Subject: Vertical band saw on a floor stand

Hello,

We sell machines to home workshops and small joineries. We need a vertical woodworking band saw on its own stand, for ripping, resawing and curves. We expect to sell 1,500 a year. The complete saw should cost us no more than 450 euros ex works.

It must take boards 280 mm high under the guide and leave 300 mm between the blade and the frame. Customers need bevel cuts up to 45 degrees, and a few degrees the other way. The work surface should be at least 450 x 350 mm, 850 to 1,150 mm above the floor, and carry work of 30 kg. Rip cuts need a guide that can be corrected when a blade wanders.

We already stock welded blades 2,820 mm long and 0.5 mm thick, in widths from 6 to 19 mm. Users must be able to change them without tools. Softwood needs a blade speed of at least 800 m/min; hard woods and plastics need 500 m/min or less. Our mitre gauges have a bar 19 mm wide and 9 mm high.

The saw stands in dry, dusty rooms and runs a few hours a week. It plugs into a 230 V, 50 Hz single-phase socket fused at 16 A, and connects to a 100 mm extraction hose. Many go into cellars, so please stay within 1,000 mm wide, 750 mm deep and 2,100 mm high, and under 125 kg.

The electrics must follow EN 60204-1. Opening a cover over the wheels or drive must cut the motor, and the saw must not restart by itself after a mains failure. The blade should be covered everywhere except at the cut.

Regards,
Purchasing, workshop machines

# The design

**What the blade asks of the saw**

The blade loop sets the layout. For a 15.6 mm blade with 2.5 mm teeth I want about 100 MPa at the gullets. Two strands of 13.1 x 0.5 mm then load the wheel axle with about 1,300 N. A 19 mm blade needs more, so the frame and axles are sized for 1,764 N.

**Decisions**

1. **Two large wheels.** Three 200 mm wheels would also give the throat, but they bend the blade to 210,000 x 0.5 / 200 = 525 MPa, three times a turn, and add an axle. Two wheels of 356 mm over the tyres give 295 MPa. The rising blade and its cover take 10 mm of that diameter, so the throat is 346 mm. A 310 mm wheel would just meet the brief, but at 339 MPa. The stock blade then fixes the centres: (2,820 - π x 356.5) / 2 = 850 mm.

2. **A folded steel column.** A cast frame is the alternative. With 8 mm walls its column alone would weigh about 27 kg, against 10 kg in 2.5 mm sheet, and it needs patterns and heavy machining. Sheet serves both the mass and the cost limit. The blade load acts about 224 mm from the column's middle: 1,764 N x 0.224 m = 395 N m. Beside the switch openings the two side walls stand 76 mm apart and carry 5,200 N each. Over 115 x 2.5 mm that is 18 MPa, plus 3 MPa of direct load.

3. **Tension that can be let go quickly.** A spring of 98 N/mm, squeezed 13 mm, gives 1,274 N; 18 mm gives 1,764 N. A pointer shows the setting on a scale marked for five blade widths. Slackening by the M12 x 1.75 rod alone takes 13 / 1.75 = 7.4 turns. An eccentric with 8 mm throw drops the unit 15.5 mm in one swing of a lever. The spring takes up 12 mm and the wheel sinks 3.5 mm, which frees 7 mm of blade.

4. **Both wheels in one plane.** The upper axle hangs in a hinged fork, and a rear knob tilts it for tracking. Four screws swing the lower axle about 0.7 degrees each way, which takes up welding scatter. At the fork's face the upper axle sees 1,764 N x 24 mm on 18 mm diameter, or 74 MPa. Even three times that at the sharp shoulder, 222 MPa, stays under C45's yield of about 305 MPa.

5. **Two speeds from one belt.** An inverter would give any speed, but it costs more than a second pair of pulley steps. Pulley steps of 50:182 and 88:156 turn the wheel at 390 and 801 rpm from a 1,420 rpm motor. The blade runs at 437 and 897 m/min. The 1.1 kW motor gives 7.4 N m, so the blade pulls 151 N on the slow step and 74 N on the fast one.

6. **A guide post that cannot run away.** A pinion cranked directly on the rack would move the post 80 mm a turn, but the guide could drop when its lock is loosened. A 17:1 worm moves it 4.7 mm a turn. Its lead angle of 4.8 degrees is under greased steel's friction angle of about 6, so it holds. The price is 69 turns over the full 327 mm. Six ball bearings guide the blade, three above the table and three below.

7. **Tilt about the cut itself.** A plain hinge 80 mm under the table's face would carry the blade slot 57 mm sideways at 45 degrees. A trunnion of 80 mm radius, centred where blade and face meet, keeps the slot on the blade. A crank drives it through a toothed sector at 7.9:1, and an M12 lever clamps it. At 45 degrees the table's ribs come down to about 920 mm at the housing's right wall. The deck therefore steps down there from 943 to 906 mm.

8. **Covers that let the blade out forwards.** The upper guard, lower hood, sheath and table all have slits to the front. Both studs of the fence rail stand left of the table's slit, so the blade passes round the rail's free ends. The upper wheel overlaps the guard when the post rises. The upper part of the guard's left side is therefore a 0.2 mm spring-steel band that bends away over a roller. The upper side bearings stand below the guard, which would leave 26 mm of blade open to the front, so a flap covers it. The bearings' knobs reach 2 mm before the guard; the flap stands 6 mm before it on a spacer. Its own knob lets it swing aside for setting the guide and changing the blade.

9. **A fence that follows the blade.** It slides on a 25 mm rail and covers 302 mm left of the blade. An eccentric with 1.2 mm throw, 74 mm from the rocking pads, turns it 0.9 degrees each way.

10. **Switching.** A contactor with a holding contact drops out when the mains fails or a door opens. The stop button and both door switches break both poles of the control circuit. Without a brake the blade would run on after a door is opened, and a hand could reach it. The motor therefore has a spring-applied brake of 4 N m, fed from its own terminals, which grips when the contactor drops out. Wheels, blade and rotor come to about 0.026 kg m² at the motor on the fast step: 0.026 x 149 / 4 = 1 s, plus the time the brake takes to grip, which its maker must state. The brake also holds the wheels at rest. Turning them by hand to track a blade takes 40 N at the tyre on the fast step and 82 N on the slow one.

**How 1,500 a year are made**

- Frame, stand, doors and guards: laser-cut and folded steel sheet, welded where needed and powder-coated. Sawn tubes and turned bosses are welded into the frame, and the lower guard's clear front is bent polycarbonate. Bends are kept straight, so nearly every piece runs on standard tools. The upper back's stiffening ring is the exception and needs a press tool.
- Table, trunnion support and fence carrier: cast iron, with draft and stock on machined faces. The trunnion is cast iron machined all over. The table is ground. The upper axle's fork is ductile iron.
- Wheels, wheel pulley, post bracket and guide bodies: cast A356, machined at seats, bores and belt grooves. The motor pulley and idler are turned from 6061 bar.
- Axles, shafts, rods and gears: steel bar, turned, milled or hobbed. The table's toothed sector is laser-cut from 4 mm sheet.
- Tyres: moulded polyurethane.
- Fence: a 6063 extrusion, cut to length.
- Knobs, crank wheels, dust port, sheath and switch box: mouldings with draft.
- Bought: motor with brake, belt, blade, 13 bearings, hinges, door switches, contactor, buttons, clamp levers and fasteners.

**Order of assembly**

1. Bolt the stand together; weld and coat the frame and bolt it on.
2. Fit the release cam, tension unit, handwheel and tracking knob.
3. Fit the post bracket, post, worm drive, upper guide and guard.
4. Fit the trunnion support with its crank, then motor, idler, lower axle and dust port.
5. Hang the belt over the lower axle, mount both wheels and align them.
6. Mount table, lower guide, hood and sheath; thread the blade; add the upper guard's flap, insert, pin, rail and fence.
7. Hang the doors, fit the cable plate, wired on the bench, and the switch box, test the earth and run the saw.

**Check against the brief**

- Cutting height 280 mm: met, 330 mm.
- Throat 300 mm: met, 346 mm.
- Bevel 45 degrees and a few the other way: met, 45 and 5 degrees.
- Table size and height: met, 546 x 400 mm at 1,003 mm, against 450 x 350 mm at 850 to 1,150 mm.
- Work of 30 kg: to be tested. At the right edge it turns the table with 294 N x 0.283 m = 83 N m, which only the clamp holds. At 58 mm radius and a friction of 0.15 that takes 9.5 kN in the M12 bolt; whether a hand on the lever gives it must be worked out.
- Fence correction: met, 0.9 degrees each way.
- Stock blades: the length fits, and the 20 mm tyres take the 19 mm width. Tracking of the 6 mm blade is to be tested.
- Blade change without tools: met in layout; the pull needed on the table pin is to be tested. When the width changes, both guides must slide with their stems to keep the side bearings behind the teeth. Set screws would need a hexagon key there, so wing knobs hold the stems; their hold under feed is to be tested. The lower knob is reached between the blade and the housing's front lip, 236 - 203.5 = 32 mm apart; room for a hand there has to be tried.
- Speeds: met, 897 and 437 m/min, against at least 800 and at most 500.
- Mitre gauge: met by nominal size, slots 19.05 x 9.5 mm for a 19 x 9 mm bar; the slot's width still needs a tolerance.
- Supply: met when running, 1.6 kW or 7 A; the starting current is to be tested on a 16 A fuse.
- Hose: met, 100 mm port. Dust capture is to be tested.
- Size: met, about 863 x 696 x 1,892 mm over knobs and bolt heads, with the doors shut.
- Mass: to be tested on the scales. The specified mass is 102 kg; the pieces add up to an estimated 113 kg, less than a tenth under the 125 kg limit. The specification must be corrected.
- Motor cut by the doors, no restart: met by the circuit. EN 60204-1 is to be tested. The brake stops the blade in about 1 s by estimate; whether it stands still before a hand can reach it through an opened door is to be tested. If not, the doors need locks that wait for it.
- Blade covered except at the cut: missed at the narrow slits, which stay open to the front. The flap covers the 26 mm at the upper guide. Reach to the blade at every tilt is to be tested. Question to the buyer: may the slits of guard, sheath and the rising blade's channel, 4 mm wide and too narrow for a finger, stay open?
- 450 euros: not costed; the parts list must be priced before release. Folded sheet, the stepped belt drive and bought electrics serve it; the motor's brake adds to the cost.
- Volume of 1,500: served by the processes above.
- Dusty rooms, a few hours a week: the wheel, idler and guide bearings are sealed; wear is to be tested.

Weak spots that stay open:

- Standing free, the saw tips forward on a slope of about 8 degrees by estimate. It must be anchored through its feet. The buyer has to say whether cellar floors allow that; if not, the stand needs longer feet.
- The tilted table blocks the lower door from about 29 degrees, also an estimate. Unless the door is divided, the table must be levelled first.
- A new belt means taking the lower wheel off.
- The guard band's bending life is to be tested.
- With the guide low, the knob of its upper stem stops the fence 203 - 145.5 = 57 mm from the blade. For narrower strips the guide must stand 105 mm or more above the table, and for strips under 40 mm, where the left bearing's shaft stops the fence, over the fence's top at 153 mm. This bares the blade over thin work. The knob should move to the right of the post's foot, clear of the fence, and the fence needs a low position, for which its lower slot could serve.

design.py (build123d, millimetres) builds the pieces and their assembly, and ends with product, the parts list, where each made piece names the folder of its shop programs. Its other words: bodies: what moves as one, the first standing still; joins: how the copies of a body hold; joints: a tree, each at 0 in the pose drawn; after: joints that move first; stops: copies that meet at the end of a range; couples: gears, screws, belts and cables; followers: pushed along until they touch; springs: their two ends; cables: drawn only; order: each copy with the way it comes from, and how far; show: about six seconds of the product at work; pushed: stays until it is moved on; bends: pressed aside as the other moves; in_place: wound, tied or threaded where it sits; carries: the load of its use; yearly: how many are made in a year; spec: the ratings, loads, sizes and flows of such a product; lead: screwed in along its way; drives: what moves each axis; tools: tool points with their payload; harnesses: wires and cables with their ends, holds and runs, cut to length. Part 1 of 7:

FILE: design.py
"""14-inch woodworking band saw on its stand."""

from functools import cache
from math import acos, atan2, cos, degrees, hypot, pi, radians, sin, tan

from build123d import *


CUT = Mode.SUBTRACT
PRESS, AXLE_TIGHT, IDLER_TIGHT = 0.03, 0.05, 0.035  # a dowel's hole is reamed so far under size; a pressed shaft is turned so far over
BOND = 0.03  # a seat for retaining compound is so far over size
CLEAR = {4: 4.5, 5: 5.5, 6: 6.6, 8: 9, 10: 11, 12: 13}  # clearance holes
PILOT = {4: 6, 5: 7, 6: 8, 8: 10.5}  # holes that centre DIN 929 weld nuts
DRAFT, CAST_DRAFT, CAST_STOCK, TABLE_STOCK, DIE_STOCK = 1, 2, 2.5, 4, 1.5
MARK_W, MARK_DEEP = 0.6, 0.3  # ticks that the laser engraves

# Stand and base
STAND_W, STAND_D, STAND_H, STAND_T = 545, 375, 498, 2
LEG_W, LEG_R, BOLT_IN, NECK_HOLE = 75, 10, 40, 6.5
TOP_ROW, ARCH_ROW, SHELF_ROW, SPARE_ROW = 460, 339, 303, 112
PANEL_FLANGE, END_PANEL_LOW, ARCH_TOP, ARCH_LOW, ARCH_R = 42, 425, 447, 321, 122
SHELF_TOP, SHELF_RIM, SHELF_T = 318, 26, 1.5
BASE_W, BASE_D, BASE_H, BASE_T = 524, 354, 25, 3
BASE_TOP = STAND_H + BASE_H
BASE_BOLT_X, BASE_BOLT_Y = 248, 157
BASE_BOLTS = [(i * BASE_BOLT_X, j * BASE_BOLT_Y) for j in (-1, 1) for i in (-1, 1)]

# Welded frame; its plates share the machine's origin, as they lie in the welding fixture
WALL, LIP, TUBE_WALL = 2.5, 14, 2
FRONT, LIP_Y, BACK_IN, BACK_OUT = -130, -115.5, -17, -14
COLUMN_X, COLUMN_FOOT_X, COLUMN_BACK, COLUMN_TOP, COLUMN_LEAN = -160, -250, -10, 1806, 1.3
GROOVE_Y, GROOVE_W, GROOVE_DEEP = -66, 34, 10
SIDE_X, HEAD_TOP, HEAD_LOW, HEAD_SLOPE, FLOOR_END = 247, 1804, 1379, 5, 168
SIDE_IN, SIDE_LIP, SIDE_FOOT = SIDE_X - WALL, 11, 15
DECK_Z, STEP_Z, STEP_X = 943, 906, 130
THROAT_X, CHANNEL_BACK = -143, -70
TUBE_DEEP = 40
TUBE_Y = BACK_IN - TUBE_DEEP
WAY_IN, WAY_W, WAY_LOW = 32, 20, 1410
CROSS_Z, CROSS_H, STRUT_X, STRUT_W = 1595, 50, 142, 30
BRACE_ENDS = (COLUMN_X + TUBE_WALL, SIDE_X - TUBE_WALL)
BEAD_RADII, BEAD_DEEP = (126, 137, 147, 158), 6  # feet and shoulders of the ring pressed into the upper back
SCALE_BRACKET_TOP = 1476
RIVET_NUT_D, RIVET_NUT_HEAD, CLINCH_HOLE = 7, 8.6, 6.4
LUG_L, LUG_SCREW = 31, 20
TRACK_START, TRACK_END, TRACK_TOP, TRACK_R, TRACK_FRONT, COVER_START, COVER_H = 17.4, 252, 100, 48, -108, 78, 11  # along and above the sloping floor
CAP_W, CAP_D, CAP_H, CAP_T, BARB_W, SNAP_PLAY = 45, 38, 90, 2, 12, 0.25
HOLDER_X, HOLDER_Z, HOLDER_W, HOLDER_SCREW_XS, HOLDER_SHELF, KEY_ROW = -187, 1300, 50, (-14, 14), -14, 16
HEX_KEYS = [(-18, 4, (3, 63, 20)), (-7, 5, (4, 70, 25)), (4, 6.5, (5, 80, 28)), (16, 7.5, (6, 90, 32))]  # place, hole, and the ISO 2936 key's flats and arms
GROMMETS, CLIP_RISE, CLIP_SCREW, CLIP_LIFT, CLIP_T, LEAD_D = [(-95, 1755), (-45, 895)], 24, -9, 4.4, 2.4, 6.5

# Doors
DOOR_T, DOOR_DEEP, DOOR_X = 1.5, 14, -158
LOWER_DOOR_LOW, LOWER_DOOR_TOP, LOWER_DOOR_STEP, UPPER_DOOR_RISE = 528, 936, 901, 8
HINGE_X, HINGE_T, HINGE_W, HINGE_ZS = -159, 5, 40, (1715, 1482, 846, 622)
HINGE_Y = FRONT - HINGE_T
HINGE_HOLE_X, HINGE_HOLE_ZS, HINGE_PIN, NUT_PLATE_T = 14, (-12.5, 12.5), 4, 4
WINDOW_AT, WINDOW = (-91, 1451), (80, 62, 11)
SIDE_WINDOW_AT, SIDE_WINDOW = (-86, 1690), (34, 80, 8)
LATCH_Y, LATCH_ZS, LATCH_HUB, BUSH_Y, BUSH_D = -102, (1610, 740), 9, -121.5, 8
INTERLOCK_X, INTERLOCK_Y, INTERLOCK_HOLES, KEY_DROP = -73, -92, (-20, 11), 9
KEY_SCREWS, KEY_FOOT, KEY_T, KEY_REACH, KEY_SLOT = [(-9, -11), (9, -11)], 28, 2, 22, 1
ROOFS = (HEAD_TOP - WALL, DECK_Z - WALL)

# Wheels and blade
WHEEL_D, WHEEL_W, TYRE_T, TYRE_W, TYRE_CROWN, TYRE_TIGHT, SPOKES = 350, 24, 3, 20, 0.5, 0.4, 9
HUB_D, HUB_W, WEB_T, RIB_H, BEARING_GAP, RIM_T, PAD_R = 54, 44, 7, 5, 12, 8, 44
SPOKE_WINDOW = [((35, 34), (91, 58), 5), ((152, 74), (152, 60), 8), ((152, 46.5), (96, 35), 9)]  # polar: corner, middle of the next side; radius
SPOKE_RIB = [(23, 52.5), (96, 68), (170, 83.2)]
RING_GROOVES = {40: (42.5, 1.85), 28: (29.4, 1.3)}  # DIN 472: diameter and width, by bore
WHEEL_X, BLADE_Y, LOWER_Z, CENTRES = 25, -92, 752, 850
UPPER_Z = LOWER_Z + CENTRES
TYRE_R = WHEEL_D / 2 + TYRE_T
BLADE_W, BLADE_T, TOOTH_PITCH, TOOTH_H = 15.6, 0.5, 8.5, 2.5
BLADE_X = WHEEL_X + TYRE_R + BLADE_T / 2
JOURNAL, AXLE_SHOULDER_Y, AXLE_COLLAR, AXLE_TAP, AXLE_THREAD = 35.8, BLADE_Y + 18, 24, 18, 26
SEAT_TIGHT = 0.02  # N7 seats for outer rings that turn
BOSS_D, BOSS_HOLE, BOSS_FRONT, BOSS_BACK = 36, 36.2, -62, 48
AXLE_D, AXLE_LAND, AXLE_ROOM, AXLE_JACK_Y, AXLE_JACK_L = 19.96, (20.1, 6), 22.5, 38, 10  # the lower axle swings 0.7 degrees each way

# Tension, release and tracking
ROD_Y, ROD_FOOT, ROD_TOP, ROD_PIN_Z, ROD_PITCH = -40, 1465, 1775, 1762, 1.75
SLIDE_Z, SLIDE_H, SLIDE_SKIRT, SLIDE_HALF, SLIDE_T, SEAT_T, SLIDE_DROP = 1560, 179, 94, 31.5, 3, 6, 10
SLIDE_RISE = 12  # takes up a blade 20 over length, or the frame's scatter
PIVOT_Y, PIVOT_Z, AXLE_HINGE_FRONT, AXLE_HINGE_BACK = -28, 1698, -68, -24
FORK_W, FORK_GAP, FORK_WEB, FORK_STEP, FORK_EYE, AXLE_SEAT = 43, 22, 19, -20, 10.03, 18
TRACK_X, TRACK_Z, TRACK_BOSS_END = WHEEL_X + 16, 1585, -5
SPRING_D, SPRING_WIRE, SPRING_FITTED, SPRING_FREE, SPRING_COILS = 33.5, 6, 65, 78, 6.5  # 98 N/mm; 1270 N as fitted, 100 MPa in the blade
BLOCK_W, BLOCK_H, BLOCK_D, BLOCK_PIN_DEEP = 56, 16, 30, 7
SHOE_FRONT, THRUST_BORE, THRUST_SEAT, THRUST_H, THRUST_SUNK, THRUST_TIGHT = -16, 10, 24.05, 9, 4, 0.01  # thrust bearing 51100; its housing washer floats
BLOCK_Z = SLIDE_Z - SPRING_FITTED - BLOCK_H
JAM_NUT_ZS = (1716, 1722)
RELEASE_Z, RELEASE_SWING, LEVER_Y = 1423, 170, 12.3
CAM_D, CAM_THROW, CAM_ANGLE, CAM_ZS, CAM_SHAFT, CAM_RELIEF = 32, 8, 82, (0.3, 38), 19.94, (15.5, 2)
LEVER_D, LEVER_ZS, LEVER_THREAD, GRIP_DEEP = 12, (-7, 175), 18, 55
SHOE_Z = RELEASE_Z + CAM_THROW * sin(radians(CAM_ANGLE)) + CAM_D / 2
SHOE_DROP = CAM_THROW * (sin(radians(CAM_ANGLE)) - sin(radians(CAM_ANGLE + RELEASE_SWING)))
ROD_NECK = SLIDE_Z + SLIDE_H + SLIDE_RISE  # released, the washer on this shoulder takes the slide down and keeps the spring set
ROD_TAIL, ROD_THREADS, STEM_LOW = 13, ((0, 50), (240, ROD_NECK - ROD_FOOT)), ROD_NECK + 2
POINTER_X, POINTER_Z, POINTER_SCREW_Z, POINTER_HOLE, INDICATOR_T = WHEEL_X - WAY_IN - WAY_W / 2, 1461, 1491, 10, 4
SCALE_T, SCALE_RADII, SCALE_BLADES, POINTER_L, POINTER_FORK = 1, (68, 86), (3.2, 6, 10, BLADE_W, 19), 83, 5
POINTER_ANGLE = degrees(atan2(BLOCK_Z + BLOCK_H / 2 - POINTER_Z, WHEEL_X - POINTER_X))
HANDWHEEL_Z, HANDWHEEL_H, HANDWHEEL_R, HANDWHEEL_SKIRT, STEM_TOP, STEM_D = 1832, 46, 46, 18, 1866, 16

# Belt drive and dust port
MOTOR_X, MOTOR_Z, MOTOR_PCD, MOTOR_RPM, MOTOR_GLAND = -62, 610, 100, 1420, (-68, 100, -108)
MOTOR_STEPS, WHEEL_STEPS, STEP_YS, STEP_W = (50, 88), (182, 156), (-66, -44.5), 21.5  # slow, fast
RIB_PITCH, BELT_RIBS, BELT_T, VEE_DEEP, VEE_ROOT, VEE_ANGLE = 2.34, 8, 2, 2, 0.5, 40  # PJ section; 37 N and 140 W a rib on the slow steps
SHAFT_D, KEY_W, KEY_TOP, PULLEY_HUB, PULLEY_SEAT, SET_SCREW_Z = 19, 6, 12.3, 40, 8, 14  # IEC 80 shaft end
PULLEY_SCREW_R, PULLEY_SCREW_ANGLES, PULLEY_RECESS = 37, (36, 156, 276), 68
IDLER_X, IDLER_Z, IDLER_D, IDLER_BACK, IDLER_W = -76, 678, 40, -34.2, 42
IDLER_RANGE = (-31, 13)  # the 737 belt is tight at 0 on the fast steps and at 6 on the slow ones, with 7 of stretch in hand; slack, it lifts out of the grooves with 6 to 9 to spare
CARRIER_W, CARRIER_T, CLIP_GROOVE, CARRIER_GUIDE_Z, CARRIER_SLOT = 25, 16, 1.15, IDLER_Z + 17, 8.5
BELT_ROD_Y, BELT_ROD_Z, BELT_ROD_END, BELT_ROD_THREAD, CRANK_PIN = -25.5, 663, -122, 80, 8
BELT_ROD_PIN = SIDE_X + 0.1 + CRANK_PIN - BELT_ROD_END
PORT_X, PORT_Z, PORT_D, PORT_SCREW_X, GRILLE_PITCH = 140, 595, 100, 59, 11
BRUSH_R, BRUSH_ANGLE, BRUSH_W, BRUSH_T, BRUSH_ARM_T, BRUSH_WEAR = 200, 135, 20, 12, 3, 3

# Guide post, guard and blade guides
POST_X, POST_Y, POST_W, POST_LOW, POST_TOP, POST_UP, POST_DOWN = 195.5, -35.5, 25, 1156, 1628, 249, 78
POST_LEFT, CAP_X, CAP_Y = POST_X - POST_W / 2, POST_X + 4, POST_Y - 1.5
BRACKET_X, BRACKET_RIGHT, BRACKET_LOW, BRACKET_TOP, BRACKET_FRONT, COVER_T = 165, 239, 1440, 1540, -48.2, 3
BRACKET_SCREWS = [(x, z) for x in (175, 223) for z in (1449, 1533)]
JACK_SCREWS, JACK_L, JACK_KEY_HOLE = [(175, 1461), (175, 1521), (223, 1461), (232, 1526)], 16, 7  # they bear on the wall and set the post parallel to the blade
PLUNGER_Y, PLUNGER_ZS, PLUNGER_L, PLUNGER_NOSE = -27.5, (1473, 1509), 16, 1  # they hold the post against the right wall of its way
MODULE, PINION_TEETH, WORM_D, GEAR_Y, GEAR_W, PINION_Z = 1.5, 17, 18, -36, 12, 1486
RACK_X, RACK_H, RACK_LOW, RACK_TOP, RACK_SCREW_ZS = POST_X + POST_W / 2, 8, 1204, 1600, (1212, 1592)
PINION_X = RACK_X + RACK_H - MODULE + MODULE * PINION_TEETH / 2
WORM_X, WORM_Z = 218, PINION_Z + (MODULE * PINION_TEETH + WORM_D) / 2
WORM_PIN_X, WORM_L, WORM_PLAY, SPINDLE_D, SPINDLE_PLAY, CRANK_X = 236, 14.5, 0.3, 10, 0.04, 276
SPINDLE_STEP = CRANK_X - WORM_X - 0.5
PINION_BORE, PINION_HUB, PINION_ROOM, WORM_ROOM, POST_STOP_Z = 8.03, 6, 33, 23, BRACKET_TOP + POST_DOWN + 2.5
GUARD_T, GUARD_FRONT, GUARD_BACK, GUARD_RIGHT, GUARD_LOW, GUARD_TOP = 1.2, -114, -60.5, 231, 1110.5, 1513
GUARD_LEFT = POST_LEFT - GUARD_T
GUARD_SLIT, GUARD_HEM = (BLADE_X - 1.5, BLADE_X + 2.5), (16, 5.5)  # the hem's width and depth
GUARD_SCREW_ZS, GUARD_TAB, GUARD_NOTCH, GUARD_TAP, POST_TAP = (1170, 1185), 1162, (BLADE_Y + 1, 1133), 9, 11
GUARD_BRACKET_T, GUARD_LEDGES, GUARD_OPENING = 3, (-108.5, -73), 1250  # the wheel dips in between two ledges, on which the band lies
FLAP_AT, FLAP_EDGES, FLAP_GAP = (218, 1142), (-30, 13, 9), 6  # the flap's knob; left, right and top from it; the gap clears the guide's knobs
BAND_T, BAND_FRONT, BAND_BACK, BAND_R, BAND_BEND_Z, BAND_SCREW = 0.2, -112, -66, 30, 1402.7, (-98, 1119)
BAND_END, BAND_PLATE, BAND_PLATE_T, BAND_PLATE_SCREWS = 5, (120, 162, 1412, 1444), 5, [(140, 1438), (140, 1424.5)]
BAND_ROLLER, ROLLER_SCREW, ROLLER_ANGLES, ROLLER_PLAY = (6.2, 10, 46.8), 55, (80, 128), 0.2
MAGNET_AT, MAGNET, MAGNET_HOLE = (-91, 1240), (10, 4.5), 10.2  # holds the band's upright run to the guard while the post pushes it
GUIDE_ZS, THRUST_Z, STEM_Z = (1097, 923), 23, 47  # side bearings above and below the table; thrust bearing and stem, from them
ROLLER_R, ROLLER_W, SIDE_GAP, THRUST_GAP = 13, 8, 0.1, 0.5  # bearing 6000, and how far it stands from the blade
ROLLER_X, THRUST_Y = ROLLER_R + BLADE_T / 2 + SIDE_GAP, ROLLER_R + BLADE_W / 2 + THRUST_GAP
GUIDE_FRONT, GUIDE_FACE, BRIDGE_FACE, GUIDE_BACK, GUIDE_LEFT, GUIDE_RIGHT, GUIDE_SLOT, THRUST_PAD = -4, 7, 13, 33, -23, 25, 6, 20
GUIDE_BORE, GUIDE_SHAFT_D, SHAFT_IN, SHAFT_NOSE, SHAFT_OUT, SHAFT_TIP = 12, 11.95, 8.5, 5, 24, 3
GUIDE_TRAVELS = [(-1.5, 3), (-1.5, 3), (-10, 4)]  # away from the blade: left, right and thrust bearing
GUIDE_SPRING_D, GUIDE_WIRE, SIDE_SPRING, THRUST_SPRING = 10, 0.7, (6, 12, 2.5), (17, 27, 6)  # fitted, free, coils
GUIDE_SPRINGS = [SIDE_SPRING, SIDE_SPRING, THRUST_SPRING]
BUSH_BORE, BUSH_COLLAR, BUSH_STEP = 5.2, 14, GUIDE_FACE - ROLLER_W / 2
STEM_X, GUIDE_STEM_D, GUIDE_STEM_L, STEM_PLAY, STEM_KNOB = POST_X - BLADE_X, 12, 55, 0.05, 31  # the knob's head stands so far from the stem's axis
FOOT_W, FOOT_H, FOOT_WEB, FOOT_SCREW, FOOT_PIN, FOOT_PIN_DEEP = 28, 22, 2.5, (3, 0), (-9, 8), 7

# Guards under the table, from the point where the blade meets the table's face; the screws stand in the machine's frame
LOWER_GUARD_T, LOWER_GUARD_SCREWS, LOWER_GUARD_SLOT = 3, [(156, -108.5), (156, -95.5)], 1.5
HOOD_XS, HOOD_BACK, HOOD_TOP, HOOD_FLAP, HOOD_NOTCH, HOOD_SLIT = (-58, -34, 42), 35, -61, (6, 27, 7), (4, -73), 5  # foot, wall and roof's end; the flap's toe, edge and the toe's height
SHEATH_W, SHEATH_D, SHEATH_TOP, SHEATH_BEVEL, SHEATH_DRAFT = 13, 32, -5.5, -2, 0.5  # the bevel clears the insert at 45 degrees
SHEATH_BORE, SHEATH_SLIT, SHEATH_FOOT, SHEATH_T, SHEATH_RIB_Y, SHEATH_SCREWS = (6, 25), 4, 44, 3, 10, [(-15, 0), (15, 0)]
SHIELD_T, SHIELD_Y, SHIELD_TAB, SHIELD_Z = 3, -31, (-28, -16), 875
SHIELD_SCREWS = [(BUSH_Y, SHIELD_Z + z) for z in HINGE_HOLE_ZS]

# Table and trunnion, from the point where the blade meets the table's face
TABLE_Z, TABLE_W, TABLE_D, TABLE_LEFT, TABLE_T, TABLE_RIM, RIB_T, FRONT_RIM, TABLE_CORNER = 1003, 546, 400, -263, 7, 35, 6, 16, 5
MITRE_SLOT_XS, MITRE_W, MITRE_DEEP, MITRE_TEE = (-168, 180), 19.05, 9.5, (24, 3.5)
RIB_XS, RIB_YS, SPOT_FACE = (-90, 120), (-135, -60, 52, 72, 140), (36, 12, 9)
INSERT_D, INSERT_T, SLIT_W, TABLE_PIN_Z, TABLE_PIN_HOLE = 70, 4, 3, -7.5, (8, 26)  # the slit springs open on the pin
THROAT_L, THROAT_W, THROAT_LOW, SLIT_RELIEF, SLIT_DEPTHS = 60, 38, -16, 8, (5, 14.5)
RIM_RELIEF = 5  # the slit is wider below the pin
RAIL_SEAT = FRONT_RIM - 2  # the rim under the rail's nuts
LEVEL_SCREWS, LEVEL_L = [(x, y) for x in (-17, 17) for y in (-25, 25)], 10
TABLE_PIN_D, TABLE_PIN_IN, TABLE_PIN_OUT, TABLE_PIN_DROP, TABLE_PIN_R = 8.5, 22, 24, 37, 13
TRUNNION_R, TRUNNION_TOP, TRUNNION_FRONT, TRUNNION_BACK, SECTOR_T, CHEEK_T = 80, -28, 44, 80, 4, 16
TRUNNION_SCREWS, TABLE_TAP_Z, FLANGE_Z = [(x, y) for x in (-58, 58) for y in RIB_YS[2:4]], -9, TRUNNION_TOP - 10
TRUNNION_HALF, SECTOR_PINS, SECTOR_PIN_DEEP = 47, [(-39, -46), (39, -46)], 14
CHEEK_FRONT, SUPPORT_FACE, SADDLE_LOW = TRUNNION_BACK + SECTOR_T, BACK_OUT - BLADE_Y, STEP_Z - TABLE_Z + 1.5
CHEEK_BACK, CHEEK_PARTING = CHEEK_FRONT + CHEEK_T, CHEEK_FRONT - 1
TILT_RANGE, CLAMP_R, CLAMP_SLOT, CLAMP_HOLE, NECK_ROOM = (-5, 45), 58, 12.8, 12.2, (7, 9)
KEEPER_D, KEEPER_PLAY, KEEPER_DEEP, LOCK_ANGLE, LOCK_SWING = 18, 0.06, 12, 138, 45
SUPPORT_XS, CHEEK_TOP = (-70, 22), -31
LINER_T, LINER_START, LINER_SPAN, LINER_NOTCH = 1, -51, 65, (24, 42)  # degrees from the bottom, and from its start
SEAT_R = TRUNNION_R + LINER_T
TILT_INDEX, TILT_TICK, INDEX_SCREW, INDEX_TAP = 241, 6, (-2, -88), 9
TILT_MODULE, SECTOR_TEETH, TILT_TEETH, TILT_PLAY, TILT_ROOM_Y, TILT_SHAFT = 2, 79, 10, 0.3, 69, 8
TILT_SHIFT = 0.4  # the pinion's profile is shifted out and the sector's in
TILT_HUB, TILT_PIN_Z, TILT_BOSS_D, TILT_BOSS_SEAT, TILT_COLLAR, TILT_CRANK_Y = (16, 14), 9, 18, 26, (28, 4), 205  # the crank stands behind the table
TILT_PINION_ANGLE = 270 - 4 * 360 / SECTOR_TEETH
SUPPORT_SCREWS = [(x, z) for x in (-58, -22) for z in (-118, -142)]
SUPPORT_PAD, SUPPORT_PAD_X = (60, 10, 170), 164
STOP_X, STOP_Y, STOP_TOP, STOP_R, STOP_T, STOP_HOLE = -245, 87, 950, 35, 12, 6.2

# Fence, from the point of the rail's axis under the fence's left face
FENCE_X, RAIL_Y, RAIL_Z, RAIL_D, RAIL_LEFT, RAIL_L = -64, -350, 980, 25, -198, 785
RAIL_CHAMFER, RAIL_STUD_XS, STUD_SEAT = 0.5, (-8, 146), BLADE_Y - TABLE_D / 2 - RAIL_Y - RAIL_D / 2 + 2
STUD_TAIL, STUD_HEX, STUD_TIP, STUD_RELIEF, RAIL_SPOT, RAIL_TAP = -28, (2, 9), 12, 2.5, (12.5, 2), 15
TICK_START, TICK_STEP, TICK_PAIRS, TICK_DEPTHS = 72, 5, 34, (0.6, 0.3)
FENCE_L, FENCE_W, FENCE_H, FENCE_FRONT, FENCE_LOW, FENCE_WAIST = 476, 44, 152, -20, 24, 30
ARM_W, ARM_TOP, SIDE_KNOB_AT, DRIFT_AT = 39, 72, (42, 55), (-19.1, 86)
NUT_BAR, SLOT_LIP = (70, 20, 12), 4
SADDLE_XS, SADDLE_YS, SADDLE_BORE, STUD_GAP, ARM_END, ARM_WALL, FENCE_LOCK_X = (-53, 46), (-26, 28), 25.08, 14, 126, 6, -4
SADDLE_ZS, ARM_HOLES = (-22, 21), [SIDE_KNOB_AT, (ARM_END - 16, SIDE_KNOB_AT[1])]
ARM_HOLE, ARM_RELIEF, KNOB_BOSS, ROCKER_Y, ROCKER_ZS = 10, 2.5, 2, 12, (28, 66)  # the fence rocks on two pads of the arm
DRIFT_D, DRIFT_BORE, DRIFT_T, DRIFT_THROW, DRIFT_SPOT, DRIFT_Z, PAD_SIZE = 38, 8.1, 9, 1.2, 20, ARM_TOP - 2.2, (22, 380)
DRIFT_M, DRIFT_PITCH, DRIFT_DROP, DRIFT_FLAT, DRIFT_THREAD, DRIFT_SHOULDER, DRIFT_TENON = 12, 1.75, 26, (3, 6), (-19.5, 36), 39, (9, 22)  # the spindle, from the carrier's spot face
RESAW_D, RESAW_H, RESAW_AT, RESAW_RANGE = 38, 146, (198, 81), (-5, 82)
RESAW_SLOT = (*((RESAW_AT[0] - FENCE_FRONT + y, RESAW_AT[1] - FENCE_LOW) for y in (RESAW_RANGE[0] + 0.25, RESAW_RANGE[1] - 0.25)), 8.5)
REST_Y, REST_D, REST_L, REST_THREAD, REST_NECK, REST_HOLE = RIB_YS[-1], 12, 75, 12, (4.6, 2), 69  # carries the fence left of the table; so thick that its tapped hole keeps a wall

# Knobs and handwheels
KNOB_GRIP, SMALL_KNOB_GRIP = 26, 15  # how deep the bolt lies in the moulding
LOBE_KNOB, SMALL_KNOB, LOCK_BOLT, LONG_BOLT = (58, 38, KNOB_GRIP), (40, 28, SMALL_KNOB_GRIP), 45, 70
FLUTED_R, FLUTED_H, FLUTED_FLOOR, FLUTED_INSERT = 24.5, 23, 12.5, 20
DOOR_KNOB_R, DOOR_KNOB_H, SKIRT_GAP, SKIRT_LIFT = 28.2, 22, 12, 1
CRANK_R, CRANK_RIM, CRANK_MID, CRANK_THROW, CRANK_HUB, CRANK_INSERT = 48, 13, 22, 44, (8, 16, 28), (6, 10, 16)
TILT_WHEEL_R, TILT_THROW = 65, 62  # as large as stays under the table's face

# Electrics and push stick
SWITCH_X, SWITCH_Z, SWITCH_DEEP, BUTTON_ZS = -197, 1035, 22, (17, -23)
SWITCH_W, SWITCH_H, SWITCH_STEP, SWITCH_PAD, SWITCH_EAR, BUTTON_DEEP = 64, 108, 12, (40, 88), 3, 42
SWITCH_SCREWS = [(x, z) for x in (-22, 22) for z in (-49.5, 49.5)]
PLATE_X, PLATE_Z, PLATE_T, PLATE_W, PLATE_ENDS, PLATE_OPENING = -197, 1010, 2, 62, (-100, 206), 50
PLATE_SCREWS = [(x, z) for x in (-24, 24) for z in (PLATE_ENDS[0] + 8, PLATE_ENDS[1] - 8)]
SOCKET_Z, SOCKET_W, SOCKET_T, SOCKET_D, SOCKET_DEEP, SOCKET_WELL = 134, 50, 4, 43, 30, (39, 17.5)
SOCKET_SCREWS = [(x, z) for x in (-19, 19) for z in (-19, 19)]
FUSES, FUSE_D, FUSE_DEEP = [(-12, 174), (12, 174)], 12, 34
GLAND_ZS, CONTACTOR_Z, CONTACTOR_SCREWS, EARTH_AT = (-30, -62), 42, [(-17, -24), (17, 24)], (0, -6)
FRAME_EARTH_AT, STUD_FLANGE, LUG_T = (-212, 940), 1, 0.8
CORD_D, PLUG_D, PLUG_FLATS, PLUG_PINS = 8, 37, 35, [(-9.5, 0), (9.5, 0)]
PLUG_AT, COIL_AT, COIL_R, COIL_TURNS = (92, 152), (178, 104), 60, 2.5  # the 1.8 m cord lies coiled on the base
PEG_Y, PEG_Z, PEG_L, STICK_T = -91, 1643, 24, 14
STICK = [(2, 32), (-19, 25), (-21, 3), (2, -72), (2, -92), (-29, -258), (-44, -350), (-31, -354), (-24, -338),
         (-9, -410), (7, -411), (19, -347), (11, -265), (43, -90), (40, -58), (17, 22)]
STICK_RADII = [14, 14, 20, 40, 40, 100, 2, 2, 1, 4, 4, 60, 80, 60, 60, 14]

# Sleeves and bosses: bore, outside, length
BASE_SLEEVE = (8, 14, BASE_H)  # tapped, and flush with the base's top
AXLE_BOSS = (AXLE_LAND[0], BOSS_D, BOSS_BACK - BOSS_FRONT)
RELEASE_BOSS, RELEASE_LUG = (20, BOSS_D, LEVER_Y - BACK_OUT + LEVER_D / 2 + 1), LEVER_D + 1.3
SPINDLE_BOSS = (SPINDLE_D, 18, CRANK_X - 0.3 - SIDE_X)
LATCH_BUSH = (4, BUSH_D, LATCH_HUB - 1)
BEARING_SPACER = (17.5, 23, BEARING_GAP)
TRACKING_BOSS = (8, 16, TRACK_BOSS_END - BACK_IN + 0.2)
STEM = (10, STEM_D, STEM_TOP - STEM_LOW)
WORM_COLLAR = (SPINDLE_D + 0.2, 28, 5)
DRIFT_COLLAR, TENON_ROOT = (12.5, 19, 6), 0.5


# ---------------------------------------------------------------- Sketch and feature helpers

WAYS = {"+x": ((1, 0, 0), (0, 1, 0)), "-x": ((-1, 0, 0), (0, -1, 0)), "+y": ((0, 1, 0), (1, 0, 0)),
        "-y": ((0, -1, 0), (1, 0, 0)), "+z": ((0, 0, 1), (1, 0, 0)), "-z": ((0, 0, -1), (1, 0, 0))}


def at(x, y, z, way="+z", turn=0):
    """A place whose own z points the given way, turned about it."""
    return Location(Plane((x, y, z), x_dir=WAYS[way][1], z_dir=WAYS[way][0])) * Rot(0, 0, turn)


def polar(r, angle, centre=(0, 0)):
    return (centre[0] + r * cos(radians(angle)), centre[1] + r * sin(radians(angle)))


def head_low(x):
    """Height of the upper housing's sloping underside."""
    return HEAD_LOW + (x - COLUMN_X) * tan(radians(HEAD_SLOPE))


def rect(u0, u1, v0, v1, r=0):
    return [(u0, v0, r), (u1, v0, r), (u1, v1, r), (u0, v1, r)]


def centred(w, h, r=0, centre=(0, 0)):
    return rect(centre[0] - w / 2, centre[0] + w / 2, centre[1] - h / 2, centre[1] + h / 2, r)


def hexagon(flats):
    return [polar(flats / 2 / cos(pi / 6), 60 * k) for k in range(6)]


def across(axis, a, b):
    """Sketch plane of a feature from a to b along an axis: x takes (y, z), y takes (x, z), z takes (x, y)."""
    if isinstance(axis, Plane):
        return axis.offset(a)
    return {"x": Plane.YZ.offset(a), "y": Plane.XZ.offset(-b), "z": Plane.XY.offset(a)}[axis]


def outline(plane, corners):
    """A closed sketch through corners (u, v) or (u, v, radius)."""
    points, ends = [Vector(c[0], c[1]) for c in corners], []
    with BuildSketch(plane, mode=Mode.PRIVATE) as sketch:
        with BuildLine():
            for k, (corner, p) in enumerate(zip(corners, points)):
                r = corner[2] if len(corner) > 2 else 0
                back, on = (points[k - 1] - p).normalized(), (points[(k + 1) % len(points)] - p).normalized()
                half = radians(back.get_angle(on)) / 2
                ends.append((p + back * (r / tan(half)), p + on * (r / tan(half))))
                if r:
                    ThreePointArc(ends[k][0], p + (back + on).normalized() * (r / sin(half) - r), ends[k][1])
            for k in range(len(ends)):
                if (ends[k - 1][1] - ends[k][0]).length > 1e-6:
                    Line(ends[k - 1][1], ends[k][0])
        make_face()
    return sketch.sketch


def prism(axis, corners, a, b, mode=Mode.ADD):
    plane = across(axis, a, b)
    extrude(outline(plane, corners), b - a, dir=plane.z_dir, mode=mode)


def drawn(sketch, amount, draft=DRAFT, mode=Mode.ADD):
    """Extrudes a sketch along its normal, or against it, narrowing by the draft angle."""
    extrude([f if amount > 0 else -f for f in sketch.faces()], abs(amount), taper=draft, mode=mode)


def tapered(axis, corners, a, b, draft=DRAFT, mode=Mode.ADD):
    """A prism that has its corners at a and narrows toward b."""
    drawn(outline(across(axis, a, a), corners), a - b if axis == "y" else b - a, draft, mode)


def parted(axis, corners, a, parting, b, draft=CAST_DRAFT, mode=Mode.ADD):
    """A prism that narrows both ways from its parting line."""
    for end in (a, b):
        tapered(axis, corners, parting, end, draft, mode)


def creases(part):
    """Edges at which two faces meet at an angle."""
    faces = [(f, f.edges()) for f in part.faces()]
    normals = {e: [f.normal_at(e @ 0.5) for f, edges in faces if e in edges] for e in part.edges()}
    return ShapeList(e for e, n in normals.items() if n[0].dot(n[-1]) < 0.99)


def tick(deep):
    """Section of an engraved line, 60 degrees, under v = 0."""
    return [(0, -deep), (2 * deep * tan(pi / 6), deep), (-2 * deep * tan(pi / 6), deep)]


def cones(axis, places, d, a, b, draft=DRAFT, mode=Mode.ADD):
    with BuildSketch(across(axis, a, a), mode=Mode.PRIVATE) as sketch:
        Circle(d / 2)
    with BuildPart(mode=Mode.PRIVATE) as cone:
        drawn(sketch.sketch, a - b if axis == "y" else b - a, draft)
    with Locations(*(across(axis, 0, 0).from_local_coords(place) for place in places)):
        add(cone.part, mode=mode)


def drafted(w, h, r, z0, z1, draft, mode=Mode.ADD):
    """A rounded box that narrows from z0 up to z1."""
    less = 2 * (z1 - z0) * tan(radians(draft))
    loft([outline(Plane.XY.offset(z0), centred(w, h, r)), outline(Plane.XY.offset(z1), centred(w - less, h - less, r))], mode=mode)


def block(x0, x1, y0, y1, z0, z1, mode=Mode.ADD):
    with Locations(((x0 + x1) / 2, (y0 + y1) / 2, (z0 + z1) / 2)):
        Box(abs(x1 - x0), abs(y1 - y0), abs(z1 - z0), mode=mode)


def circles(axis, places, d, a=0, b=0):
    with BuildSketch(across(axis, a, b)) as sketch:
        with Locations(*places):
            Circle(d / 2)
    return sketch.sketch


def rounds(axis, places, d, a, b, mode=Mode.ADD):
    extrude(circles(axis, places, d, a, b), b - a, mode=mode)


def drill(axis, places, d, a, b):
    rounds(axis, places, d, a, b, CUT)


def disc(d, z0, z1, mode=Mode.ADD):
    rounds("z", [(0, 0)], d, z0, z1, mode)


def slotted(axis, p, q, w, a=0, b=0):
    with BuildSketch(across(axis, a, b)) as sketch:
        SlotCenterPoint(((p[0] + q[0]) / 2, (p[1] + q[1]) / 2), q, w)
    return sketch.sketch


def slot(axis, p, q, w, a, b):
    extrude(slotted(axis, p, q, w, a, b), b - a, mode=CUT)


def neck_holes(axis, places, a, b):
    for place in places:
        prism(axis, centred(NECK_HOLE, NECK_HOLE, 0, place), a, b, CUT)


def turned(profile, mode=Mode.ADD):
    """Corners (r, z) revolved about z."""
    revolve(outline(Plane.XZ, profile), Axis.Z, mode=mode)


def folded(path, t, r=None):
    """Section of a sheet that lies left of a path, bent with inside radius r (t, or the corner's own)."""
    points, near, far = [Vector(c[0], c[1]) for c in path], [], []
    ways = [(q - p).normalized() for p, q in zip(points, points[1:])]
    for k, p in enumerate(points):
        a, b = ways[max(k - 1, 0)], ways[min(k, len(ways) - 1)]
        q = p + Vector(-a.Y - b.Y, a.X + b.X) * (t / (1 + a.dot(b)))
        inside, hand = path[k][2] if len(path[k]) > 2 else r or t, a.cross(b).Z
        radii = (0, 0) if abs(hand) < 1e-9 else (inside + t, inside) if hand > 0 else (inside, inside + t)
        near.append((p.X, p.Y, radii[0]))
        far.append((q.X, q.Y, radii[1]))
    return near + far[::-1]


def tray(corners, t, deep):
    """A sheet with its face at z = 0 and each edge folded down; corners run anticlockwise, and the flanges are mitred at a hollow one."""
    points = [Vector(c[0], c[1]) for c in corners]
    flat = folded([corners[-1][:2], *(c[:2] for c in corners), corners[0][:2]], 2 * t)[len(corners) + 3:-1][::-1]
    prism("z", [c[:2] for c in flat], -t, 0)
    for k, p in enumerate(points):
        n = (k + 1) % len(points)
        way, length = (points[n] - p).normalized(), (points[n] - p).length
        plane = Plane(p, x_dir=(-way.Y, way.X, 0), z_dir=way)
        start, end = (Vector(*flat[k][:2]) - p).dot(way), (points[n] - Vector(*flat[n][:2])).dot(way)
        mitres = [[(s, -2 * t), (s + 0.8 * i, -2 * t), (s + i * (0.8 - v * (deep / (2 * t) - 1)), -deep), (s, -deep)] for s, i, v in ((0, 1, start), (length, -1, end)) if v < 0]
        start, end = (v if v > 0 else 3 * t for v in (start, end))
        prism(plane, folded([(2 * t, 0), (0, 0), (0, -deep)], t), start + 0.5, length - end - 0.5)  # the corners keep their bend reliefs
        prism(plane, rect(0, t, -deep, -2.5 * t), start / 2 + 0.2, length - end / 2 - 0.2)
        for mitre in mitres:
            prism(Plane(p, x_dir=way, z_dir=-plane.x_dir), mitre, -t, 0, CUT)


def box_tube(w, h, length):
    prism("z", centred(w, h, 2 * TUBE_WALL), 0, length)
    prism("z", centred(w - 2 * TUBE_WALL, h - 2 * TUBE_WALL, TUBE_WALL), 0, length, CUT)


def tooth_gaps(axis, module, teeth, angles, a, b, backlash=0.2, shift=0):
    """Cuts 20 degree involute gaps centred at the given angles; shift: of the profile, in modules."""
    pitch = module * teeth / 2
    base, root, tip = pitch * cos(radians(20)), pitch + (shift - 1.25) * module, pitch + (shift + 1.3) * module
    gap = module * (pi / 2 - 2 * shift * tan(radians(20))) + backlash

    def half(r):
        roll = acos(base / max(r, base))
        return degrees(gap / (2 * pitch) + tan(roll) - roll - tan(radians(20)) + radians(20))

    with BuildSketch(across(axis, a, b)) as sketch:
        for angle in angles:
            with BuildLine():
                for side in (-1, 1):
                    ThreePointArc(*(polar(r, angle + side * half(r)) for r in (max(base, root), pitch + (shift + 0.2) * module, tip)))
                    if base > root:
                        Line(*(polar(r, angle + side * half(r)) for r in (root, base)))
                Line(*(polar(root, angle + side * half(root)) for side in (-1, 1)))
                ThreePointArc(*(polar(tip, angle + side * half(tip)) for side in (-1, 0, 1)))
            make_face()
    extrude(sketch.sketch, b - a, dir=across(axis, a, b).z_dir, mode=CUT)


def wrapped(wheels, grow):
    """Sketch of all inside a band that runs anticlockwise over wheels (u, v, r); r is negative for one that presses from outside."""
    normals = [degrees(atan2(b[1] - a[1], b[0] - a[0]) - acos((a[2] - b[2]) / hypot(b[0] - a[0], b[1] - a[1])))
               for a, b in zip(wheels, wheels[1:] + wheels[:1])]
    with BuildSketch(mode=Mode.PRIVATE) as sketch:
        with BuildLine():
            for k, wheel in enumerate(wheels):
                on, off = normals[k - 1], normals[k]
                wrap = (off - on) % 360 if wheel[2] > 0 else -((on - off) % 360)
                Line(polar(wheels[k - 1][2] + grow, on, wheels[k - 1]), polar(wheel[2] + grow, on, wheel))
                ThreePointArc(*(polar(wheel[2] + grow, on + wrap * f, wheel) for f in (0, 0.5, 1)))
        make_face()
    return sketch.sketch


def rib_places(middle):
    return [middle + (k - (BELT_RIBS - 1) / 2) * RIB_PITCH for k in range(BELT_RIBS)]


def vees(r, middle, deep):
    """Corners (r, z) of the PJ grooves or ribs under a radius, z rising."""
    wide, narrow = (VEE_ROOT / 2 + v * tan(radians(VEE_ANGLE / 2)) for v in (VEE_DEEP, VEE_DEEP - deep))
    return [c for z in rib_places(middle) for c in ((r, z - wide), (r - deep, z - narrow), (r - deep, z + narrow), (r, z + wide))]


def pulley_step(d, middle):
    """Corners (r, z) of one step, z rising; the ribs guide the belt, so it has no flanges."""
    return [(d / 2, middle - STEP_W / 2), *vees(d / 2, middle, VEE_DEEP), (d / 2, middle + STEP_W / 2)]


MOTOR_BOLTS = [polar(MOTOR_PCD / 2, 45 + 90 * k, (MOTOR_X, MOTOR_Z)) for k in range(4)]
FRONT_NUTS = [*((HINGE_X - HINGE_HOLE_X, z + dz) for z in HINGE_ZS for dz in HINGE_HOLE_ZS), *((SWITCH_X + x, SWITCH_Z + z) for x, z in SWITCH_SCREWS)]
BACK_NUTS = [*((PLATE_X + x, PLATE_Z + z) for x, z in PLATE_SCREWS), *((HOLDER_X + x, HOLDER_Z) for x in HOLDER_SCREW_XS)]
WEB_NUTS = [(y + CLIP_SCREW, z + CLIP_RISE) for y, z in GROMMETS]
PULLEY_SCREWS = [polar(PULLEY_SCREW_R, a) for a in PULLEY_SCREW_ANGLES]
BRUSH_X, BRUSH_Z = polar(BRUSH_R, BRUSH_ANGLE, (WHEEL_X, LOWER_Z))
CLAMP_AT = polar(CLAMP_R, 270 - sum(TILT_RANGE) / 2)
TILT_PINION_AT = polar(TILT_MODULE * (SECTOR_TEETH + TILT_TEETH) / 2, TILT_PINION_ANGLE)
COLUMN_FACE = Location((COLUMN_FOOT_X, 0, BASE_TOP), (0, COLUMN_LEAN, 0))
FLOOR = Location((COLUMN_X, 0, HEAD_LOW), (0, -HEAD_SLOPE, 0))
BAND_X = GUARD_LEFT - BAND_R - BAND_T
ROLLER_AXES = [polar(BAND_R + gap, angle, (BAND_X, BAND_BEND_Z)) for gap, angle in zip((-BAND_ROLLER[1] / 2 - 0.1, BAND_ROLLER[1] / 2 + 1.7), ROLLER_ANGLES)]
WAY_SLOT = (*((PIVOT_Y - TUBE_Y - TUBE_DEEP / 2, PIVOT_Z - WAY_LOW + z) for z in (SLIDE_RISE, -SLIDE_DROP)), 10.5)
PAD_Z = -WEB_T / 2 - RIB_H


# ---------------------------------------------------------------- Standard parts

FLATS = {4: 7, 6: 10, 8: 13, 10: 16, 12: 18, 16: 24}
NUT_H, THIN_NUT = {4: 3.2, 6: 5.2, 8: 6.8, 10: 8.4, 16: 14.8}, 3
WELD_NUTS = {4: (9, 2.85, 0.65), 5: (10, 3.3, 0.7), 6: (11, 4.25, 0.75), 8: (14, 5.6, 0.9)}  # DIN 929: flats, height over the sheet, and the pilot's length
SHOULDER_SCREWS = {4: (6, 5.5, 8.5, 2.4), 6: (9, 8, 13, 3.1)}  # DIN 923: thread length, shoulder, head and its height
BOLT_HEAD_H = {6: 4, 8: 5.3}
WASHERS = {4: (4.3, 9, 0.8), 5: (5.3, 10, 1), 6: (6.4, 12, 1.6), 8: (8.4, 16, 1.6), 10: (10.5, 20, 2), 12: (13, 24, 2.5)}
SPRING_WASHERS = {6: (6.1, 11.8, 1.6), 8: (8.1, 14.8, 2), 16: (16.2, 27.4, 3.5)}
LARGE_WASHER, WAVE_WASHER, TOOTHED_WASHER = (8.4, 24, 2), (6.4, 12, 0.5), (4.3, 8, 0.5)
BEARINGS = {"6203": (17, 40, 12), "6001": (12, 28, 8), "6000": (10, 2 * ROLLER_R, ROLLER_W)}


def shank(d, length, lead=0.5):
    return [(0, -length), (d / 2 - lead, -length), (d / 2, lead - length)]


def hex_head(d, z0, z1):
    r = FLATS[d] / 2
    turned([(0, z0), (r, z0), (1.2 * r, z0 + 0.16 * r), (1.2 * r, z1 - 0.16 * r), (r, z1), (0, z1)])
    prism("z", hexagon(FLATS[d]), z0, z1, Mode.INTERSECT)


@cache
def make_cap_screw(d, length):
    head, key = {4: (7, 3), 5: (8.5, 4), 6: (10, 5), 8: (13, 6)}[d]
    with BuildPart() as p:
        turned([*shank(d, length), (d / 2, 0), (head / 2, 0), (head / 2, 0.9 * d), (0.45 * head, d), (0, d)])
        prism("z", hexagon(key), 0.45 * d, d, CUT)
    return p.part


@cache
def make_button_screw(d, length):
    head, key = {4: (7.6, 2.5), 5: (9.5, 3), 6: (10.5, 4), 8: (14, 5)}[d]
    with BuildPart() as p:
        turned([*shank(d, length), (d / 2, 0), (head / 2, 0), (head / 2, 0.2 * d, 0.2 * d), (0.22 * head, 0.55 * d), (0, 0.55 * d)])
        prism("z", hexagon(key), 0.2 * d, d, CUT)
    return p.part


@cache
def make_countersunk_screw(d, length):
    with BuildPart() as p:
        turned([*shank(d, length), (d / 2, -0.62 * d), (1.12 * d, 0), (0, 0)])
        prism("z", hexagon(0.625 * d), -0.44 * d, 0, CUT)
    return p.part


def countersink(place, d, deep):
    with Locations(place):
        CounterSinkHole(CLEAR[d] / 2, 1.12 * d, deep, 90)


@cache
def make_hex_bolt(d, length):
    with BuildPart() as p:
        hex_head(d, 0, BOLT_HEAD_H[d])
        turned([*shank(d, length), (d / 2, 0), (0, 0)])
    return p.part


@cache
def make_carriage_bolt(d, length):
    head, high, neck = {6: (14, 3.5, 3.2), 12: (30, 6.5, 8)}[d]
    with BuildPart() as p:
        turned([*shank(d, length), (d / 2, 0), (head / 2, 0), (head / 2, 0.2 * high), (head / 4, high, 0.7 * head), (0, high)])
        prism("z", centred(d + 0.1, d + 0.1, d / 12), -neck, 0)
    return p.part


@cache
def make_tapping_screw():
    with BuildPart() as p:
        turned([(0, -13), (0.4, -13), (2.1, -9.6), (2.1, 0), (4, 0), (4, 2), (2.6, 3.5), (0, 3.5)])
        block(-2, 2, -0.5, 0.5, 1.6, 4, CUT)
        block(-0.5, 0.5, -2, 2, 1.6, 4, CUT)
    return p.part


@cache
def make_set_screw(d, length):
    with BuildPart() as p:
        turned([*shank(d, length), (d / 2, 0), (0, 0)])
        prism("z", hexagon(d / 2), -d / 2, 0, CUT)
    return p.part


@cache
def make_wing_knob():
    with BuildPart() as p:
        turned([*shank(5, 25), (2.5, 0), (6.5, 0), (6.5, 6), (8, 7), (8, 9, 1), (0, 10.5)])
        prism("y", [(-7, 7), (7, 7), (11, 12, 3), (11, 19, 3), (-11, 19, 3), (-11, 12, 3)], -2.2, 2.2)
    return p.part


def make_shoulder_screw(d, long):
    length, shoulder, head, high = SHOULDER_SCREWS[d]
    with BuildPart() as p:
        turned([*shank(d, length), (d / 2, 0), (shoulder / 2, 0), (shoulder / 2, long), (head / 2, long), (head / 2, long + high, 1), (0, long + high)])
        block(-head, head, -d / 8, d / 8, long + high / 2, long + high, CUT)
    return p.part


@cache
def make_nut(d, thin=False):
    with BuildPart() as p:
        hex_head(d, 0, d / 2 if thin else NUT_H[d])
        disc(d, 0, d, CUT)
    return p.part

@cache
def make_lock_nut(d=6):
    top = NUT_H[d] + 1.8
    with BuildPart() as p:
        hex_head(d, 0, NUT_H[d])
        turned([(0, NUT_H[d]), (0.47 * FLATS[d], NUT_H[d]), (0.4 * FLATS[d], top), (0, top)])
        disc(d, 0, top, CUT)
    return p.part


@cache
def make_weld_nut(d):
    flats, high, pilot = WELD_NUTS[d]
    with BuildPart() as p:
        prism("z", hexagon(flats), 0, high)
        disc(PILOT[d] - 0.1, -pilot, 0)
        disc(d, -pilot, high, CUT)
    return p.part


def make_weld_stud():
    with BuildPart() as p:
        turned([(0, 0), (2.75, 0), (2.75, STUD_FLANGE), (2, STUD_FLANGE), (2, 11.5), (1.5, 12), (0, 12)])
    return p.part


def make_clinch_nut():
    with BuildPart() as p:
        turned([(2.5, -0.9), (CLINCH_HOLE / 2, -0.9), (CLINCH_HOLE / 2, 0), (4.35, 0), (4.35, 2), (2.5, 2)])
    return p.part


@cache
def make_ring(bore, d, high):
    """Washers, spacers, sleeves and plain bosses."""
    with BuildPart() as p:
        turned(rect(bore / 2, d / 2, 0, high))
    return p.part


@cache
def make_boss(bore, d, high):
    """Turned bosses, bushes and collars."""
    with BuildPart() as p:
        disc(d, 0, high)
        chamfer(p.edges().filter_by(GeomType.CIRCLE), 0.4)
        disc(bore, 0, high, CUT)
    return p.part


@cache
def make_spring_washer(d):
    bore, outside, t = SPRING_WASHERS[d]
    with BuildPart() as p:
        turned(rect(bore / 2, outside / 2, 0, t))
        block(0, d, -0.4, 0.4, 0, t, CUT)
    return p.part


@cache
def make_rivet_nut():
    r, head = RIVET_NUT_D / 2, RIVET_NUT_HEAD / 2
    with BuildPart() as p:
        turned([(2.5, 0), (head, 0), (r, r - head), (r, -11), (2.5, -11)])
    return p.part


@cache
def make_spring_pin(d, length):
    with BuildPart() as p:
        turned([(0.3 * d, 0), (0.42 * d, 0), (d / 2, 0.2 * d), (d / 2, length - 0.2 * d), (0.42 * d, length), (0.3 * d, length)])
        block(0, d, -0.1, 0.1, 0, length, CUT)
    return p.part


def make_washer(d):
    return make_ring(*WASHERS[d])


@cache
def make_pin(d, length):
    with BuildPart() as p:
        disc(d, 0, length)
        chamfer(p.edges().filter_by(GeomType.CIRCLE), d / 10)
    return p.part


def make_inner_ring(number):
    bore, d, width = BEARINGS[number]
    return make_ring(bore, bore + 0.32 * (d - bore), width)


def make_outer_ring(number):
    bore, d, width = BEARINGS[number]
    return make_ring(bore + 0.36 * (d - bore), d, width)


@cache
def make_circlip(bore, d, t):
    with BuildPart() as p:
        turned(rect(bore / 2, d / 2, 0, t))
        block(-d / 12, d / 12, 0, d, 0, t, CUT)
    return p.part


def make_clamp_lever(d, hub, high, reach, stud=0):
    """Adjustable hand lever with a stud, or tapped."""
    arm = Plane(at(0, 0, high - hub / 2, "+x") * Rot(-20, 0, 0))
    with BuildPart() as p:
        turned([(0, 0), (hub / 2 - 1.5, 0), (hub / 2 - 1.5, 0.25 * high), (hub / 2, 0.25 * high), (hub / 2 - 1, high, 3), (0, high)])
        loft([outline(arm, centred(0.6 * hub, 0.7 * hub, 0.2 * hub)), outline(arm.offset(reach), centred(0.55 * hub, 0.38 * hub, 0.16 * hub))])
        fillet(p.faces().sort_by(Axis(arm.origin, arm.z_dir))[-1].edges(), 0.12 * hub)
        disc(hub / 2.5, high, high + 4)
        if stud:
            turned([*shank(d, stud), (d / 2, 0), (0, 0)])
        else:
            disc(d, 0, high - 8, CUT)
    return p.part


# ---------------------------------------------------------------- Stand

@cache
def make_leg():
    with BuildPart() as p:
        prism("z", folded([(0, LEG_W), (0, 0), (LEG_W, 0)], STAND_T, LEG_R), 0, STAND_H - STAND_T)
        for axis in "xy":
            neck_holes(axis, [(BOLT_IN, z) for z in (TOP_ROW, ARCH_ROW, SHELF_ROW)], 0, STAND_T)
            drill(axis, [(BOLT_IN, SPARE_ROW)], 7, 0, STAND_T)
    return p.part


@cache
def make_foot_plate():
    side = LEG_W - STAND_T
    with BuildPart() as p:
        prism("z", [(0, 0, LEG_R), (side, 0), (side, 3), (3, side), (0, side)], 0, 3)
        drill("z", [(24, 24)], CLEAR[10], 0, 3)  # for a floor anchor: standing free, the saw tips forward at 8 degrees
    return p.part


def panel_section(low):
    return folded([(PANEL_FLANGE, 0), (0, 0), (0, low - STAND_H)], STAND_T)


@cache
def make_arch_panel():
    half, arch = STAND_W / 2 - STAND_T - LEG_R, STAND_W / 2 - LEG_W
    with BuildPart() as p:
        prism("x", panel_section(ARCH_LOW), -half, half)
        prism("y", [(-arch, -STAND_H), (arch, -STAND_H), (arch, ARCH_TOP - STAND_H, ARCH_R), (-arch, ARCH_TOP - STAND_H, ARCH_R)], 0, STAND_T, CUT)
        neck_holes("y", [(i * (STAND_W / 2 - BOLT_IN), z - STAND_H) for i in (-1, 1) for z in (TOP_ROW, ARCH_ROW)], 0, STAND_T)
        drill("z", [(i * BASE_BOLT_X, STAND_D / 2 - STAND_T - BASE_BOLT_Y) for i in (-1, 1)], CLEAR[8], -STAND_T, 0)
    return p.part


@cache
def make_end_panel():
    half, top = STAND_D / 2 - STAND_T - LEG_R, STAND_D / 2 - STAND_T - PANEL_FLANGE - 0.5
    with BuildPart() as p:
        prism("x", panel_section(END_PANEL_LOW), -top, top)
        block(-half, half, 0, STAND_T, END_PANEL_LOW - STAND_H, -3 * STAND_T)
        neck_holes("y", [(i * (STAND_D / 2 - BOLT_IN), TOP_ROW - STAND_H) for i in (-1, 1)], 0, STAND_T)
    return p.part


def make_shelf():
    w, d = STAND_W - 2 * STAND_T, STAND_D - 2 * STAND_T
    with BuildPart() as p:
        tray(centred(w, d), SHELF_T, SHELF_RIM)
        with GridLocations(w, d, 2, 2):
            Box(2 * LEG_R + 2, 2 * LEG_R + 2, 2 * SHELF_RIM, mode=CUT)
        neck_holes("y", [(i * (STAND_W / 2 - BOLT_IN), SHELF_ROW - SHELF_TOP) for i in (-1, 1)], -d, d)
        neck_holes("x", [(i * (STAND_D / 2 - BOLT_IN), SHELF_ROW - SHELF_TOP) for i in (-1, 1)], -w, w)
    return p.part


# ---------------------------------------------------------------- Welded frame

def make_base():
    with BuildPart() as p:
        tray(centred(BASE_W, BASE_D), BASE_T, BASE_H)
        drill("z", BASE_BOLTS, BASE_SLEEVE[1], -BASE_T, 0)
    return p.part


def column_path(left, right):
    return [(right, COLUMN_BACK), (left, COLUMN_BACK), (left, GROOVE_Y + GROOVE_W / 2), (left + GROOVE_DEEP, GROOVE_Y),
            (left, GROOVE_Y - GROOVE_W / 2), (left, FRONT), (right, FRONT)]
